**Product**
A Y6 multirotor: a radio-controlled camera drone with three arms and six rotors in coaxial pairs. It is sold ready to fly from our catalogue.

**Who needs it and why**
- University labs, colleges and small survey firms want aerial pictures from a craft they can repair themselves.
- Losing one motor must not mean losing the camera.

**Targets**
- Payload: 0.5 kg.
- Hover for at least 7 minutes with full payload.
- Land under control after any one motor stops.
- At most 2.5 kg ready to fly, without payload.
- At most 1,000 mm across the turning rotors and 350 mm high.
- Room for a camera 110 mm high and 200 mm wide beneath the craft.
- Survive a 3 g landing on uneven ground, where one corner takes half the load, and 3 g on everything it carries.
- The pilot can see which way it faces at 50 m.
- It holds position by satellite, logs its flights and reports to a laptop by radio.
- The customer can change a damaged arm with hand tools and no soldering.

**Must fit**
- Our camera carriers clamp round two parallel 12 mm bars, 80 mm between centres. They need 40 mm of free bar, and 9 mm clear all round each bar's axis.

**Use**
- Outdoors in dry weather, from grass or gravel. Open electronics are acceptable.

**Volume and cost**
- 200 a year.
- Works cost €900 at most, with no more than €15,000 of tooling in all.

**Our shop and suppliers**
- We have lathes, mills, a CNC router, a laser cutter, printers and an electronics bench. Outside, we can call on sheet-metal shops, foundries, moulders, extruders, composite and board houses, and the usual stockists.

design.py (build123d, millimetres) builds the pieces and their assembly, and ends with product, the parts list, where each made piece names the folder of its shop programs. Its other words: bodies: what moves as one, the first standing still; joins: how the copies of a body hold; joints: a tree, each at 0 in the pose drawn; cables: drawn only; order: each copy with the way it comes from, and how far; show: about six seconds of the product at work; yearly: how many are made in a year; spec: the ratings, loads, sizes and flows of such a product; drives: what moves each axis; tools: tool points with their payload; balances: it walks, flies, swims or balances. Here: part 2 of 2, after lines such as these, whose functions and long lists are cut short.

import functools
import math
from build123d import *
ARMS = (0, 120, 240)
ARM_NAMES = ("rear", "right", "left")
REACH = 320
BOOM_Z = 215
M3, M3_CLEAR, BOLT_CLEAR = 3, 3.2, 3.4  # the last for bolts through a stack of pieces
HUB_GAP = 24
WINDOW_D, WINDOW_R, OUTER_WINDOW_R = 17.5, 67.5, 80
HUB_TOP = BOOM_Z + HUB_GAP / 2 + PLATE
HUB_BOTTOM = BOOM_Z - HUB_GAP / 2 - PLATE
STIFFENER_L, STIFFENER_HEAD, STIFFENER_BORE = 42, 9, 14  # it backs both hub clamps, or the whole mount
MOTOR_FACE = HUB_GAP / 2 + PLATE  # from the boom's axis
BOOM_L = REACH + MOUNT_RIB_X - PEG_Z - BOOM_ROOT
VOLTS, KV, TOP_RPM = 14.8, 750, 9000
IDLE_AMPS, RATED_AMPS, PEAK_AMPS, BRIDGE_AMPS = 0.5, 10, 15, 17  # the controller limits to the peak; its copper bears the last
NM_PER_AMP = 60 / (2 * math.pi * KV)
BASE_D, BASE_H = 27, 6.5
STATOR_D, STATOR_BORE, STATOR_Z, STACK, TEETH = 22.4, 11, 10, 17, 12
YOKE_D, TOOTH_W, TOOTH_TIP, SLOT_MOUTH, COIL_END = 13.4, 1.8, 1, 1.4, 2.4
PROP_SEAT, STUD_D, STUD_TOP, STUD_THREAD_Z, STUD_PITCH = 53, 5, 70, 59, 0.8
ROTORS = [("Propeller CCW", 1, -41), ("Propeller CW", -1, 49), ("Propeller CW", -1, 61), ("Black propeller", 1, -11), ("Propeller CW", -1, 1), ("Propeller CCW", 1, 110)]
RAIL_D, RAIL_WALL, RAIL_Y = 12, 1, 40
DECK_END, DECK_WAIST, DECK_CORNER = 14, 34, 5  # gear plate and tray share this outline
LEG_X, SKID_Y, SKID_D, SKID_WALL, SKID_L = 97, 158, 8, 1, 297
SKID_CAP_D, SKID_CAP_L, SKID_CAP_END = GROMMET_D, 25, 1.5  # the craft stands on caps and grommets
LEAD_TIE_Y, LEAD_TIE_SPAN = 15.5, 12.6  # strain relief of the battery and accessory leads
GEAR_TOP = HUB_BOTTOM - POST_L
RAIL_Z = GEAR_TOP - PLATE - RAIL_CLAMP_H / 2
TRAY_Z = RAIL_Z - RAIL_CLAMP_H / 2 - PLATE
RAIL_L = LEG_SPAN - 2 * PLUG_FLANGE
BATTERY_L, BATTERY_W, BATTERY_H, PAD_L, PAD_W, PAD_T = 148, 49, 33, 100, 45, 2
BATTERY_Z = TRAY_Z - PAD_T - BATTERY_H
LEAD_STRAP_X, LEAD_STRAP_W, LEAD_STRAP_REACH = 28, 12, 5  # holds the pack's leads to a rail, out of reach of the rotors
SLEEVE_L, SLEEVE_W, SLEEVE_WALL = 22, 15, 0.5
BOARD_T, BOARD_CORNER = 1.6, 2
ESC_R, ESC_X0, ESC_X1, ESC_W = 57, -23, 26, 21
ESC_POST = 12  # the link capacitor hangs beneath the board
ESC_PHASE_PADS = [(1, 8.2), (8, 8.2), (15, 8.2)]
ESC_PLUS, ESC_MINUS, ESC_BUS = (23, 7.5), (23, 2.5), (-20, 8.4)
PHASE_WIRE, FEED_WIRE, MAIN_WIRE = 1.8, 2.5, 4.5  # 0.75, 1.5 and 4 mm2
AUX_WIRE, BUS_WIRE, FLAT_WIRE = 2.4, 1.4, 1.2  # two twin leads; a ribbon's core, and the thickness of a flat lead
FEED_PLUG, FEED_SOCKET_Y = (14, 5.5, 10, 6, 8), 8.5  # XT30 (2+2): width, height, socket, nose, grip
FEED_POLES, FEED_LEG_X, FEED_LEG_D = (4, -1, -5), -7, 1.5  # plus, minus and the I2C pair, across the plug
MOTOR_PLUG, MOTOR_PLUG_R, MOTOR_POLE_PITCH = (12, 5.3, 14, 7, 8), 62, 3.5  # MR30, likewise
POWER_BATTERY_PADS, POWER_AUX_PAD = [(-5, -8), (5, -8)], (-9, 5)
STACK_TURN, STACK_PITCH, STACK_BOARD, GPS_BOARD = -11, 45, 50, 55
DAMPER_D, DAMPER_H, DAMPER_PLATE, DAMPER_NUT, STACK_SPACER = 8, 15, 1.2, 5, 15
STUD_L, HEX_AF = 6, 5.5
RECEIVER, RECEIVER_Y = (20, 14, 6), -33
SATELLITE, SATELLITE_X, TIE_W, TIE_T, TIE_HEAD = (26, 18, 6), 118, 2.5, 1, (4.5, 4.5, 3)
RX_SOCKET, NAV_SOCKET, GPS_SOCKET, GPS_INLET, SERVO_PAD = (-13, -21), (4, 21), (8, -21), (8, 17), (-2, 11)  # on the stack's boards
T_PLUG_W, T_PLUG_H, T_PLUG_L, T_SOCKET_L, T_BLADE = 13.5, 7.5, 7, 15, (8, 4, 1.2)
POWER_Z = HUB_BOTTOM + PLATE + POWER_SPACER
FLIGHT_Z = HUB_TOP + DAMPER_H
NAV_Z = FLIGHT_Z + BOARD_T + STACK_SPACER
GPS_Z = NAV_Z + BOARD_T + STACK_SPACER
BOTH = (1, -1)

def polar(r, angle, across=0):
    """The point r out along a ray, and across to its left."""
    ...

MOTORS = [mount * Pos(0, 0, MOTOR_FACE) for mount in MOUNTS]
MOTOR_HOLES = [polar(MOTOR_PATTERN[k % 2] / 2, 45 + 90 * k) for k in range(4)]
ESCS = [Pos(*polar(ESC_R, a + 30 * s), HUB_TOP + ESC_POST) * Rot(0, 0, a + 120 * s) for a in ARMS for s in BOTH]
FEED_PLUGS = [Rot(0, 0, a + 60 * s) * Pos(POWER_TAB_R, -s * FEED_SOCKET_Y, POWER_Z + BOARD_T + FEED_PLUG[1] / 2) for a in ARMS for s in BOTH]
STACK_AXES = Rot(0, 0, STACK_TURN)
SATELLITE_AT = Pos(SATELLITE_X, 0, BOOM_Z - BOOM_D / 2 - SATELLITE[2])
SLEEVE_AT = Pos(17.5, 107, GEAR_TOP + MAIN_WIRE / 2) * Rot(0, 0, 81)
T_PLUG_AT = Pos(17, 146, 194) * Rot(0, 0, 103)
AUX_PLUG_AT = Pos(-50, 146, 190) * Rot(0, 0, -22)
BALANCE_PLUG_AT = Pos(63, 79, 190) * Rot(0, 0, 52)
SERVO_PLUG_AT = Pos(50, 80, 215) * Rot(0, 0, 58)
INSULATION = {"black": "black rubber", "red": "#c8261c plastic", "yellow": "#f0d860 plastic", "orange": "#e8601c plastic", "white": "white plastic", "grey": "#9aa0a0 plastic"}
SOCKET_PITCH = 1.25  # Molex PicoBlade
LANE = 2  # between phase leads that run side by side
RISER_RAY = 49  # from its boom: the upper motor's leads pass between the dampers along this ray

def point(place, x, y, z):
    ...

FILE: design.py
def lead(d, colour, *path):
    """A cable along straight runs, each corner bent to a little over three diameters."""
    path = [Vector(p) for p in path]
    ways = [(b - a).normalized() for a, b in zip(path, path[1:])]
    through = [(path[0], ways[0])]
    for corner, before, after in zip(path[1:], ways, ways[1:]):
        cut = 3.2 * d * math.tan(math.radians(before.get_angle(after)) / 2)
        through += [(corner - before * cut, before), (corner + after * cut, after)]
    through.append((path[-1], ways[-1]))
    kept = [p for p, following in zip(through, through[1:]) if (following[0] - p[0]).length > 0.5] + through[-1:]
    return {"d": d, "finish": INSULATION[colour], "through": [["frame", [round(v, 2) for v in at], [round(v, 3) for v in way]] for at, way in kept]}


def ribbon(colours, *path, row=0):
    """Cores side by side at the sockets' pitch; the path and the row's angle are in the stack's axes."""
    shifts = [polar(SOCKET_PITCH * (k - (len(colours) - 1) / 2), row) for k in range(len(colours))]
    return [lead(FLAT_WIRE, colour, *[point(STACK_AXES, x + u, y + v, z) for x, y, z in path]) for colour, (u, v) in zip(colours, shifts)]


def phase_leads(i):
    """Motor i to its plug: out through the base's notch, round into the boom's end and along the boom. Then from the socket up to the controller."""
    arm, upper = Rot(0, 0, ARMS[i // 2]) * Pos(0, 0, BOOM_Z), i % 2 == 0
    s, leads = 1 if upper else -1, []
    ray, level, floor, ceiling, deck = 30 * s, 2.5 * s, (MOTOR_PLUG[1] - HUB_GAP) / 2, HUB_GAP / 2 - 5.4, HUB_TOP + ESC_POST - BOOM_Z
    inlet, outlet, rise = MOTOR_PLUG_R - MOTOR_PLUG[4], MOTOR_PLUG_R + MOTOR_PLUG[2], OUTER_WINDOW_R + 3
    for k, pad, colour in zip((-s, 0, s), ESC_PHASE_PADS, ("black", "red", "yellow")):
        y, pole = LANE * k, MOTOR_POLE_PITCH * k
        path = [(REACH + 9.7, -y, s * (MOTOR_FACE + STATOR_Z - COIL_END)), (REACH + 9.7, -y, s * (MOTOR_FACE + 1.5)), (REACH + 29.5, -y, s * (MOTOR_FACE + 1.5)), (REACH + 29.5, -y, level),
                (24 - s * y, -y, level), (*polar(28 - s * y, ray, y), -2.5), (*polar(38, ray, y), -2.5), (*polar(inlet - 4, ray, pole), floor), (*polar(inlet, ray, pole), floor)]
        leads.append(lead(PHASE_WIRE, colour, *[point(arm, *p) for p in path]))
        path, ends = [(*polar(outlet, ray, pole), floor), (*polar(rise, ray, pole), floor)], [(*pad, BOARD_T + PHASE_WIRE / 2)]
        if upper:  # back under the top plate, up through its middle and out between the dampers
            path += [(*polar(rise, ray, y), ceiling), (*polar(10, RISER_RAY, y), ceiling), (*polar(10, RISER_RAY, y), deck - 4), (*polar(33, RISER_RAY, y), deck - 2)]
            ends.insert(0, (pad[0] + 1, ESC_W / 2 + 4, BOARD_T + 3))
        else:
            path.append((*polar(rise, ray, y), deck + 7))
        leads.append(lead(PHASE_WIRE, colour, *[point(arm, *p) for p in path], *[point(ESCS[i], *p) for p in ends]))
    return leads


def feed_leads(i):
    """Controller i to its plug on the distribution board, down through the window of the free station beside it."""
    upper = i % 2 == 0
    station, leads = Rot(0, 0, ARMS[i // 2] + (60 if upper else -60)), []
    drops = [(63.5, -1), (68, -3.4), (70.5, -6.4)] if upper else [(72, 4.3), (68, 1.8), (62, 2)]
    for pad, drop, pole, d, colour in zip((ESC_PLUS, ESC_MINUS, ESC_BUS), drops, FEED_POLES, (FEED_WIRE, FEED_WIRE, BUS_WIRE), ("red", "black", "grey")):
        run = [(*pad, 0), (*pad, -6), (0, pad[1], -6), (20, 4, -6)] if pad == ESC_BUS else [(*pad, BOARD_T + d / 2 + 0.3)]  # the twin lead runs beneath the board
        run, end = [point(ESCS[i], *p) for p in run], point(FEED_PLUGS[i], FEED_PLUG[4], pole, 0)
        leads.append(lead(d, colour, *run, point(station, *drop, run[-1].Z), point(station, *drop, end.Z), end))
    return leads


def battery_leads():
    """Pack to its socket, by way of the strap on the rail; and plug to the underside of the distribution board."""
    leads, low, under, beside = [], BATTERY_Z + BATTERY_H / 2, GEAR_TOP + MAIN_WIRE / 2, RAIL_Y + 8.1
    for s, pad, colour in zip(BOTH, POWER_BATTERY_PADS, ("red", "black")):
        y, tag, tied, sleeved = s * T_PLUG_W / 4, T_PLUG_L + T_SOCKET_L - 3, (AUX_WIRE - s * MAIN_WIRE) / 2, s * (SLEEVE_W - MAIN_WIRE - 2 * SLEEVE_WALL) / 2
        strapped = RAIL_Z + s * MAIN_WIRE / 2
        leads.append(lead(MAIN_WIRE, colour, (*pad, POWER_Z), (*pad, under), (tied, LEAD_TIE_Y - 4, under), (tied, LEAD_TIE_Y + 6, under), point(SLEEVE_AT, -15, sleeved, 0),
                          point(SLEEVE_AT, 15, sleeved, 0), point(T_PLUG_AT, -12, y, 0), point(T_PLUG_AT, 0, y, 0)))
        leads.append(lead(MAIN_WIRE, colour, (BATTERY_L / 2, 0, low + y), (BATTERY_L / 2 + 15, 0, low + y), (BATTERY_L / 2 + 15, beside, low + y), (LEAD_STRAP_X + 39 + y / 3, beside, low + y),
                          (LEAD_STRAP_X + 12 + y / 3, beside, strapped), (LEAD_STRAP_X - 27 - y, beside, strapped),
                          point(T_PLUG_AT, -16, y, -19), point(T_PLUG_AT, tag, y, -19), point(T_PLUG_AT, tag, y, -T_PLUG_H / 2)))
    return leads


def signal_leads():
    stack = lambda x, y, z: point(STACK_AXES, x, y, z)
    flight, nav, rx, under = FLIGHT_Z + BOARD_T, NAV_Z + BOARD_T, HUB_TOP + RECEIVER[2] / 2, HUB_BOTTOM - 4
    servo, ceiling, pack_end = stack(*SERVO_PAD, FLIGHT_Z), BOOM_Z + 6, BATTERY_L / 2
    power, deck, tied, aerial = POWER_Z + BOARD_T, GEAR_TOP + AUX_WIRE / 2, -MAIN_WIRE, HUB_TOP + ESC_POST + 8
    return [
        # A loop lets the stack float on its dampers, and lift far enough to be unplugged
        *ribbon(("red", "black", "yellow", "white"), (0, 0, power), (0, 0, power + 7.5), (18, 0, power + 7.5), (18, 0, power + 15.5), (0, 0, power + 15.5), (0, 0, FLIGHT_Z), row=90),
        *ribbon(("red", "black", "white"), (-6, RECEIVER_Y, HUB_TOP + RECEIVER[2]), (-6, RECEIVER_Y, flight + 9), (*RX_SOCKET, flight + 9), (*RX_SOCKET, flight)),
        *ribbon(("red", "black", "orange", "yellow", "white", "grey"), (*NAV_SOCKET, flight), (*NAV_SOCKET, flight + 9), (NAV_SOCKET[0], 33, flight + 9), (NAV_SOCKET[0], 33, nav + 9),
                (*NAV_SOCKET, nav + 9), (*NAV_SOCKET, nav)),
        *ribbon(("red", "black", "yellow", "white"), (*GPS_SOCKET, nav), (*GPS_SOCKET, nav + STACK_SPACER / 2), (*GPS_INLET, nav + STACK_SPACER / 2), (*GPS_INLET, GPS_Z)),
        lead(FLAT_WIRE, "black", stack(0, RECEIVER_Y + RECEIVER[1] / 2, rx), stack(0, -14, rx), stack(0, -14, ceiling), (-7, -OUTER_WINDOW_R, ceiling), (-7, -OUTER_WINDOW_R, under),
             (24, -87, under), (52, -85, under), (70, -77, under), (86, -54, under), (92, -20, under), (97, -4, under + 3), point(SATELLITE_AT, -SATELLITE[0] / 2, -4, SATELLITE[2] / 2)),
        # The receiver's aerial passes over a controller and hangs below the plates
        lead(FLAT_WIRE, "white", stack(8, RECEIVER_Y, HUB_TOP + RECEIVER[2]), stack(8, RECEIVER_Y, aerial), (3, -ESC_R, aerial), (-3, -86, aerial - 4), (-3, -86, HUB_BOTTOM - 31)),
        lead(FLAT_WIRE, "white", servo, (servo.X, servo.Y, ceiling), (*polar(72, 60, 14), ceiling), (*polar(80, 60, 0), BOOM_Z), point(SERVO_PLUG_AT, -5, 0, 0), SERVO_PLUG_AT.position),
        lead(AUX_WIRE, "red", (*POWER_AUX_PAD, POWER_Z), (*POWER_AUX_PAD, deck), (tied, LEAD_TIE_Y - 2, deck), (tied, LEAD_TIE_Y + 6, deck), (-58, 60, deck + 4), (-63, 134, 190),
             point(AUX_PLUG_AT, -8, 0, 0), AUX_PLUG_AT.position),
        lead(FLAT_WIRE, "red", (pack_end, 16, TRAY_Z - 9), (pack_end + 6, 16, TRAY_Z - 9), (pack_end + 6, 50, TRAY_Z - 9), (56, 66, TRAY_Z - 9), point(BALANCE_PLUG_AT, -9, 0, 0), BALANCE_PLUG_AT.position),
    ]


# ---- Names and order
def copies(piece, count, group=0):
    """The names of one run of copies: copies("Motor screw", 4, 1) are numbers 5 to 8."""
    return [f"{piece}-{group * count + k + 1}" for k in range(count)]


def one(piece, i):
    return f"{piece}-{i + 1}"


def put(names, way, travel):
    return {"put": [names] if isinstance(names, str) else names, "from": [round(v, 4) for v in Vector(way)], "travel": travel}


def rotor_name(i):
    return f"{ARM_NAMES[i // 2]} {('upper', 'lower')[i % 2]}"


def prop_name(i):
    return one(ROTORS[i][0], [rotor[0] for rotor in ROTORS[:i]].count(ROTORS[i][0]))


MOTOR_FIXED, MOTOR_TURNING = ("Motor base", "Stator core", "Stator winding"), ("Motor shaft", "Bell cap", "Flux ring", "Magnet ring", "Prop adapter")


def rotor_copies(i):
    return [*[one(piece, i) for piece in (*MOTOR_TURNING, "Prop washer", "Prop nut")], prop_name(i)]


Z, X = Vector(0, 0, 1), Vector(1, 0, 0)


def motor_group(i):
    up = Z * BOTH[i % 2]
    return {"group": f"motor {i + 1}", "steps": [{"put": [one("Motor disc", i)]}, put([one(piece, i) for piece in (*MOTOR_FIXED, *MOTOR_TURNING)], up, 6),
                                                 put(copies("Motor screw", 4, i), -up, 12)]}


def arm_steps(k):
    out, stiffeners, halves = Vector(*polar(1, ARMS[k])), copies("Boom stiffener", 2, k), copies("Mount half", 2, k)
    bands = [put(name, out, BOOM_L) for name in copies("Boom band", 2, k - 1)] if k else []
    return [motor_group(2 * k), motor_group(2 * k + 1),
            {"group": f"{ARM_NAMES[k]} arm", "steps": [{"put": [one("Boom", k)]}, *bands, put(stiffeners[0], out, STIFFENER_L + 4), put(stiffeners[1], -out, STIFFENER_L + 4),
                                                       put(halves[0], Z, 15), put(halves[1], -Z, 15), put(f"@motor {2 * k + 1}", Z, 10), put(f"@motor {2 * k + 2}", -Z, 10),
                                                       put(copies("Mount bolt", 4, k), Z, 90), put(copies("Mount nut", 4, k), -Z, 75)]}]


def gear_steps():
    """Built upside down: the bolts stand in the gear plate and locate all that follows."""
    plugs, clamps, grommets, caps = copies("Rail plug", 4), copies("Rail clamp", 8), copies("Skid grommet", 4), copies("Skid cap", 4)
    return [
        *[{"group": f"rail {k + 1}", "steps": [{"put": [one("Gear rail", k)]}, put(plugs[2 * k], X, 14), put(plugs[2 * k + 1], -X, 14)]} for k in range(2)],
        *[{"group": f"leg {k + 1}", "steps": [{"put": [one("Leg frame", k)]}, put(grommets[k::2], X * s, 8)]} for k, s in enumerate(BOTH)],
        {"group": "landing gear", "steps": [{"put": ["Gear plate-1"]}, put(copies("Rail bolt", 8), Z, 30), put(clamps[::2], -Z, 26), put("@rail 1", -Z, 26), put("@rail 2", -Z, 26),
                                            put(clamps[1::2], -Z, 18), put("Battery tray-1", -Z, 10), put(copies("Rail nut", 8), -Z, 10),
                                            put("@leg 1", X, 10), put(copies("Knee brace", 2), -X, 10), put("@leg 2", -X, 10),
                                            put(copies("Leg screw", 4), X, 12), put(copies("Leg screw", 4, 1), -X, 12),
                                            put(copies("Skid", 2), X, SKID_L), put(caps[::2], X, 30), put(caps[1::2], -X, 30)]},
    ]


def feed_plug_step(i):
    """In from the rim between two spacers, aside, and into its socket."""
    station = ARMS[i // 2] + 60 * BOTH[i % 2]
    moves = [polar(20, station), polar(0, station, BOTH[i % 2] * FEED_SOCKET_Y), polar(50, station)]
    return {"put": [one("Feed plug", i)], "path": [[round(x, 3), round(y, 3), 0] for x, y in moves]}


def hub_steps():
    """Built upside down on a board that backs the bolts' heads: the bolts locate clamps, spacers and lower plate. The booms slide in to their pins before the nuts are drawn tight."""
    clamps, link_way = copies("Boom clamp", 12), Vector(*polar(-1, STACK_TURN))
    dampers = [[one(f"Damper {part}", k) for part in ("foot", "rubber", "head")] for k in range(4)]
    rays = [Vector(*polar(1, a + 30 * s)) for a in ARMS for s in BOTH]
    return [
        {"group": "distribution", "steps": [{"put": ["Distribution board-1"]}, put(copies("Feed socket", 6), Z, 6)]},
        {"group": "lower plate", "steps": [{"put": ["Lower plate-1"]}, put(copies("Gear post", 4), -Z, 10), put(copies("Post screw", 4), Z, 12), put(copies("Distribution spacer", 3), Z, 8),
                                           put("@distribution", Z, 10), put(copies("Distribution screw", 3), Z, 14), put(copies("Distribution nut", 3), -Z, 8)]},
        *[{"group": f"pinned clamp {k + 1}", "steps": [{"put": [clamps[4 * k]]}, put(one("Boom pin", k), Z, 8)]} for k in range(3)],
        {"group": "navigation", "steps": [{"put": ["Navigation board-1"]}, put("Link socket-1", Z, 10)]},
        {"group": "GPS", "steps": [{"put": ["GPS board-1"]}, put("Patch antenna-1", Z, 10)]},
        {"put": ["Top plate-1"]}, *[put(damper, Z, 10) for damper in dampers], put(copies("Damper nut", 4), -Z, 8),
        put(copies("Controller post", 12), Z, 10), put(copies("Controller nut", 12), -Z, 8), put(copies("Hub bolt", 18), Z, 55),
        *[put(f"@pinned clamp {k + 1}", -Z, 36) for k in range(3)], put(clamps[2::4], -Z, 36), put(clamps[1::2], -Z, 24), put(copies("Rim spacer", 6), -Z, 36),
        put("@lower plate", -Z, 22), put(copies("Hub nut", 18), -Z, 20), *[put(f"@{name} arm", Vector(*polar(1, a)), 60) for name, a in zip(ARM_NAMES, ARMS)],
        *[put(one("Motor plug", i), way, 45) for i, way in enumerate(rays)],
        put("@landing gear", -Z, 30), put(copies("Gear screw", 4), -Z, 35), {"put": ["Lead tie-1"], "in_place": "tied"},
        put(copies("Motor controller", 6), Z, 15), put(copies("Controller screw", 12), Z, 12),
        *[put(one("Motor socket", i), way, 35) for i, way in enumerate(rays)], *[feed_plug_step(i) for i in range(6)], put("Receiver-1", Z, 20),
        put("Flight board-1", Z, 10), put(copies("Stack spacer", 4), Z, 10), put("@navigation", Z, 10), put(copies("Stack spacer", 4, 1), Z, 15),
        put("@GPS", Z, 10), put(copies("Stack screw", 4), Z, 12), put("Data link-1", link_way, 15),
        put("Satellite receiver-1", -Z, 10), {"put": ["Satellite tie-1"], "in_place": "tied"},
        put("Battery pad-1", -Z, 12), put("Battery-1", -Z, 15), {"put": [*copies("Battery strap", 2), "Lead strap-1"], "in_place": "tied"},
        put("Lead sleeve-1", Z, 50), put("Battery plug-1", Z, 50), put("Accessory plug-1", -Z, 20), put("Balance plug-1", -Z, 20), put("Servo plug-1", Vector(*polar(1, 60)), 20),
    ]


def propeller_steps(i):
    up = Z * BOTH[i % 2]
    return [put(prop_name(i), up, 25), put(one("Prop washer", i), up, 12), put(one("Prop nut", i), up, 12)]


def thread(male, start, end, d=M3, pitch=0.5):
    return {"male": male, "d": d, "pitch": pitch, "from": list(start), "to": list(end)}


def axial(male, z0, z1):
    return thread(male, (0, 0, z0), (0, 0, z1))


def made(folder, material, finish, **more):
    return {"folder": folder, "material": material, "finish": finish, **more}


def unit(name, material, finish, grams, **more):
    return {"bought": name, "material": material, "finish": finish, "grams": grams, **more}


LAMINATE, CFRP, ALUMINIUM, NYLON = "phenolic laminate", "carbon fibre", "aluminium 6061-T6", "PA6-GF30"
CARBON, BLACK, WHITE, YELLOW, GOLD, GREY = "#2a2522 plastic", "black plastic", "white plastic", "yellow plastic", "#d29a28 anodised aluminium", "#b4b8b0 plastic"
MOTOR = "brushless outrunner motor 2217, 750 KV, 16.8 V 18 A, balanced, with one-piece M5 propeller shaft"
MR30, XT30 = "MR30 plug pair, 3 poles, 15 A, 30 A peak", "XT30 (2+2) plug and board socket, 15 A, 30 A peak, with two signal pins"
DAMPER = "rubber buffer mount 8 x 15 M3, stud 6 mm and tapped hole"
T_PLUG = "T-plug pair, 60 A, 100 A peak"
SPINS = {rotor_name(i): ROTORS[i][1] * (1 + 0.2 * (i % 2)) for i in range(6)}  # the lower rotors run faster

product = {
    "name": "Y6 coaxial multirotor",
    "yearly": 200,
    "pieces": {
        "Top plate": made("top_plate", LAMINATE, CARBON),
        "Lower plate": made("lower_plate", LAMINATE, CARBON),
        "Boom clamp": made("boom_clamp", NYLON, BLACK),
        "Rim spacer": made("rim_spacer", ALUMINIUM, "black anodised"),
        "Boom band": made("boom_band", "PVC", "#ff7a14 plastic"),
        "Boom stiffener": made("boom_stiffener", ALUMINIUM, "black anodised"),
        "Mount half": made("mount_half", NYLON, BLACK),
        "Motor disc": made("motor_disc", LAMINATE, CARBON),
        "Gear post": made("gear_post", ALUMINIUM, "black anodised"),
        "Gear plate": made("gear_plate", LAMINATE, CARBON),
        "Battery tray": made("battery_tray", LAMINATE, CARBON),
        "Rail clamp": made("rail_clamp", NYLON, BLACK),
        "Rail plug": made("rail_plug", ALUMINIUM, "black anodised"),
        "Leg frame": made("leg_frame", LAMINATE, CARBON),
        "Knee brace": made("knee_brace", ALUMINIUM, "black anodised"),
        "Battery pad": made("battery_pad", "foam", "black rubber"),
        "Distribution board": made("distribution_board", "FR4", BLACK),
        "Motor controller": made("motor_controller", "FR4", BLACK),
        "Flight board": made("flight_board", "FR4", "red plastic"),
        "Navigation board": made("navigation_board", "FR4", BLACK),
        "GPS board": made("gps_board", "FR4", BLACK),
        "Boom": unit(f"roll-wrapped carbon fibre tube 18 x 16, cut to {BOOM_L}", CFRP, CARBON, 23),
        "Gear rail": unit(f"roll-wrapped carbon fibre tube 12 x 10, cut to {RAIL_L}", CFRP, CARBON, 9.8),
        "Skid": unit(f"pultruded carbon fibre tube 8 x 6, cut to {SKID_L}", CFRP, CARBON, 10),
        "Skid cap": unit("push-on rubber end cap for 8 mm tube, 13 x 25", "rubber", "black rubber", 2.6),
        "Boom pin": unit("slotted spring pin ISO 8752 2 x 5", "spring steel", "blackened steel", 0.08),
        "Propeller CW": unit("multirotor propeller 10 x 4.7, clockwise, balanced, 10,500 rpm", NYLON, GREY, 12),
        "Propeller CCW": unit("multirotor propeller 10 x 4.7, anticlockwise, balanced, 10,500 rpm", NYLON, GREY, 12),
        "Black propeller": unit("electric flight propeller 10 x 5, anticlockwise", NYLON, BLACK, 11),
        "Motor base": unit(MOTOR, ALUMINIUM, GOLD, 11, threads=[thread(False, (*at, 0), (*at, BASE_H)) for at in MOTOR_HOLES]),
        "Stator core": unit(MOTOR, "electrical steel", "steel", 21),
        "Stator winding": unit(MOTOR, "copper", "copper", 11),
        "Motor shaft": unit(MOTOR, "hardened shaft steel", "steel", 9, threads=[thread(True, (0, 0, STUD_TOP), (0, 0, STUD_THREAD_Z), STUD_D, STUD_PITCH)]),
        "Bell cap": unit(MOTOR, ALUMINIUM, GOLD, 7.5),
        "Flux ring": unit(MOTOR, "mild steel S235", "brass", 15),
        "Magnet ring": unit(MOTOR, "neodymium magnet", "nickel", 12),
        "Prop adapter": unit(MOTOR, "aluminium 7075-T6", "aluminium", 2.6),
        "Prop washer": {"bought": "ISO7089 M5"},
        "Prop nut": {"bought": "ISO7040 M5"},
        **{name: {"bought": "ISO7380 M3x35", "finish": "stainless steel"} for name in ("Hub bolt", "Mount bolt")},
        "Rail bolt": {"bought": "ISO7380 M3x25", "finish": "stainless steel"},
        **{name: {"bought": "ISO7380 M3x8", "finish": "stainless steel"} for name in ("Motor screw", "Post screw", "Gear screw", "Leg screw")},
        **{name: {"bought": "ISO10511 M3"} for name in ("Hub nut", "Mount nut", "Rail nut")},
        "Damper nut": {"bought": "ISO4032 M3"},
        **{name: unit("nylon hexagon nut M3", "PA6", WHITE, 0.06, threads=[axial(False, 0, 2.4)]) for name in ("Distribution nut", "Controller nut")},
        "Distribution screw": unit("nylon pan head screw M3x10", "PA6", WHITE, 0.13, threads=[axial(True, 0, -10)]),
        "Controller screw": unit("nylon pan head screw M3x6", "PA6", WHITE, 0.1, threads=[axial(True, 0, -6)]),
        "Stack screw": unit("black nylon pan head screw M3x6", "PA6", BLACK, 0.1, threads=[axial(True, 0, -6)]),
        "Distribution spacer": unit("nylon spacer sleeve 3.2 x 6 x 3", "PA6", WHITE, 0.07),
        "Controller post": unit("nylon male-female standoff M3 x 12 + 6", "PA6", BLACK, 0.37, threads=[axial(True, 0, -STUD_L), axial(False, ESC_POST, ESC_POST - 6)]),
        "Stack spacer": unit("nylon male-female standoff M3 x 15 + 6", "PA6", BLACK, 0.45, threads=[axial(True, 0, -STUD_L), axial(False, STACK_SPACER, STACK_SPACER - 6)]),
        "Damper foot": unit(DAMPER, "zinc steel", "zinc steel", 0.8, threads=[axial(True, 0, -STUD_L)]),
        "Damper rubber": unit(DAMPER, "rubber", "black rubber", 0.6),
        "Damper head": unit(DAMPER, "zinc steel", "zinc steel", 0.8, threads=[axial(False, DAMPER_H, DAMPER_H - DAMPER_NUT)]),
        "Skid grommet": unit("rubber grommet for a 10 mm hole, 10 x 7.5, 3 mm panel", "rubber", "black rubber", 0.55),
        "Battery": unit("lithium polymer flight pack 4S, 14.8 V, 5 Ah, 30 C, with balance lead", "pouch cells in shrink film", "#23406e plastic", 520),
        "Battery strap": unit("hook-and-loop strap 20 x 250", "fabric", "black fabric", 4),
        "Lead strap": unit("hook-and-loop strap 12 x 100", "fabric", "black fabric", 1),
        "Lead sleeve": unit("heat-shrink sleeve 19 / 9.5, 22 long", "PVC", "#c8322a plastic", 0.5, flexible=True),
        "Motor plug": unit(MR30, "PA6", YELLOW, 1.2),
        "Motor socket": unit(MR30, "PA6", YELLOW, 1.3),
        "Feed plug": unit(XT30, "PA6", BLACK, 1.3),
        "Feed socket": unit(XT30, "PA6", BLACK, 1.5),
        "Patch antenna": unit("ceramic GPS patch antenna 25 x 25 x 4", "ceramic", "#f2e4d6 plastic", 9),
        "Link socket": unit("USB-A board socket", "steel", "nickel", 2),
        "Data link": unit("USB Bluetooth data link, 5 V 0.1 A", "PC", "#1e8fe0 plastic", 6),
        "Receiver": unit("2.4 GHz radio control receiver, 5 V, sum signal", "PC", "#d8dcdc plastic", 4),
        "Satellite receiver": unit("2.4 GHz satellite receiver, 3.3 V", "PC", BLACK, 3),
        **{name: unit("nylon ratchet tie 2.5 x 120", "PA6", BLACK, 0.3, flexible=True) for name in ("Satellite tie", "Lead tie")},
        "Battery plug": unit(T_PLUG, "PA6", "#c8322a plastic", 2),
        "Battery socket": unit(T_PLUG, "PA6", "#e0505a plastic", 2.5),
        "Accessory plug": unit("JST RCY plug, 2 poles, 3 A", "PA6", "#a82018 plastic", 0.4),
        "Balance plug": unit("JST XH plug, 5 poles", "PA6", WHITE, 0.5),
        "Servo plug": unit("servo plug, 3 poles", "PA6", WHITE, 0.3),
    },
    "bodies": {"frame": ["Lower plate-1"], **{f"{rotor_name(i)} rotor": rotor_copies(i) for i in range(6)}},
    "joins": [
        *[[one("Boom stiffener", k), one("Boom", k // 2), "glue"] for k in range(6)],  # both in one jig, a quarter turn apart
        *[[one("Boom pin", k), one("Boom clamp", 4 * k), "press"] for k in range(3)],
        *[[one("Boom band", k), one("Boom", 1 + k // 2), "crimp"] for k in range(4)],  # heat-shrunk onto the tube
        *[[one("Rail plug", k), one("Gear rail", k // 2), "glue"] for k in range(4)],
        *[[one("Skid grommet", k), one("Leg frame", k % 2), "snap"] for k in range(4)],
        *[[one(piece, k), one("Skid", k // 2), "press"] for piece in ("Skid grommet", "Skid cap") for k in range(4)],
        ["Battery pad-1", "Battery tray-1", "glue"],  # self-adhesive
        *[[strap_name, held, "tie"] for strap_name in copies("Battery strap", 2) for held in ("Battery-1", "Battery tray-1")],
        ["Lead strap-1", "Gear rail-1", "tie"],
        *[[name, "Distribution board-1", "solder"] for name in copies("Feed socket", 6)],
        ["Patch antenna-1", "GPS board-1", "solder"],
        ["Link socket-1", "Navigation board-1", "solder"],
        ["Data link-1", "Link socket-1", "press"],  # plugged in by hand and held by the shell's springs
        ["Receiver-1", "Top plate-1", "glue"],  # double-sided foam tape
        *[["Satellite tie-1", held, "tie"] for held in ("Satellite receiver-1", "Boom-1")],
        ["Lead tie-1", "Gear plate-1", "tie"],
    ],
    "joints": [{"name": rotor_name(i), "type": "hinge", "on": "frame", "moves": f"{rotor_name(i)} rotor", "at": [round(v, 3) for v in MOTORS[i].position], "axis": [0, 0, 1]} for i in range(6)],
    "drives": [{"joint": rotor_name(i), "by": [one("Stator core", i), one("Magnet ring", i)], "rated": round((RATED_AMPS - IDLE_AMPS) * NM_PER_AMP, 3),
                "peak": round((PEAK_AMPS - IDLE_AMPS) * NM_PER_AMP, 3), "speed": 6 * TOP_RPM, "brake": False} for i in range(6)],
    "tools": [{"on": "Gear rail-1", "at": [0, 0, RAIL_Z], "payload_kg": 0.5}],
    "balances": True,  # in flight; at rest it stands on the rubber caps and grommets of its skids
    # Rail 14.8 V: the pack, 150 A at most, through the T-plug (the isolator: pulled, it cuts all drives) and 4 mm2 leads to the distribution board; 20 A in hover, 90 A for seconds.
    #   As is usual in such craft the pack has no cut-out and the motor feeds no fuses: each controller limits its current, and the flight board sounds a low-voltage alarm.
    #   Each motor, 15 A peak: its own controller, with a shunt and a thermistor, fed by two 1.5 mm2 leads from an XT30 (2+2) plug that also carries its I2C set point.
    #   Three 0.75 mm2 phase leads run inside the boom to an MR30 plug, which passes the stiffeners' bore. No brakes or encoders: commutation is by back-EMF.
    #   Each controller makes its own 5 V, 30 mA, and leaves the bus if that fails. The accessory plug (3 A) and the flight board (1.5 A) have self-resetting fuses.
    # Rail 5 V, 1 A: converter on the flight board, fed with the motors' I2C bus by the four-core riser. It supplies receiver (3-wire lead, satellite on its own lead),
    #   buzzer, and by ribbon the navigation board with the data link, and the GPS board. Gyros and barometer have an I2C bus of their own.
    # Servo rail 5 V, 2 A: a second converter on the flight board, behind its own fuse, for the camera servo plug alone.
    # Rails 3.3 V, 150 mA: a regulator on each stack board, for gyros, accelerometers and barometer; compass and log card; GPS receiver.
    "cables": [*[cable for i in range(6) for cable in phase_leads(i) + feed_leads(i)], *battery_leads(), *signal_leads()],
    "order": [*[step for k in range(3) for step in arm_steps(k)], *gear_steps(), *hub_steps(), *[step for i in range(6) for step in propeller_steps(i)],
              put("Battery socket-1", Vector(*polar(1, T_PLUG_AT.orientation.Z)), 12)],  # the pack is plugged in last
    "show": [{"move": {name: 360 * spin for name, spin in SPINS.items()}, "seconds": 2}, {"move": {name: 2700 * spin for name, spin in SPINS.items()}, "seconds": 4, "steady": True}],
    # Loads: full thrust of a rotor pair, pack and payload at 3 g, the payload on one rail at 3 g, one skid's share of a 3 g landing on one foot
    "spec": {"grams": 1970, "volts": VOLTS, "loads": [{"on": "Motor disc-1", "newtons": 23, "way": [0, 0, 1], "at": [REACH, 0, BOOM_Z + MOTOR_FACE]},
                                                      {"on": "Battery tray-1", "newtons": 30, "way": [0, 0, -1], "at": [0, DECK_WAIST - 10, TRAY_Z]},
                                                      {"on": "Gear rail-1", "newtons": 15, "way": [0, 0, -1], "at": [0, RAIL_Y, RAIL_Z]},
                                                      {"on": "Skid cap-1", "newtons": 38, "way": [0, 0, 1], "at": [(SKID_L - SKID_CAP_L) / 2, SKID_Y, 0]}]},
}
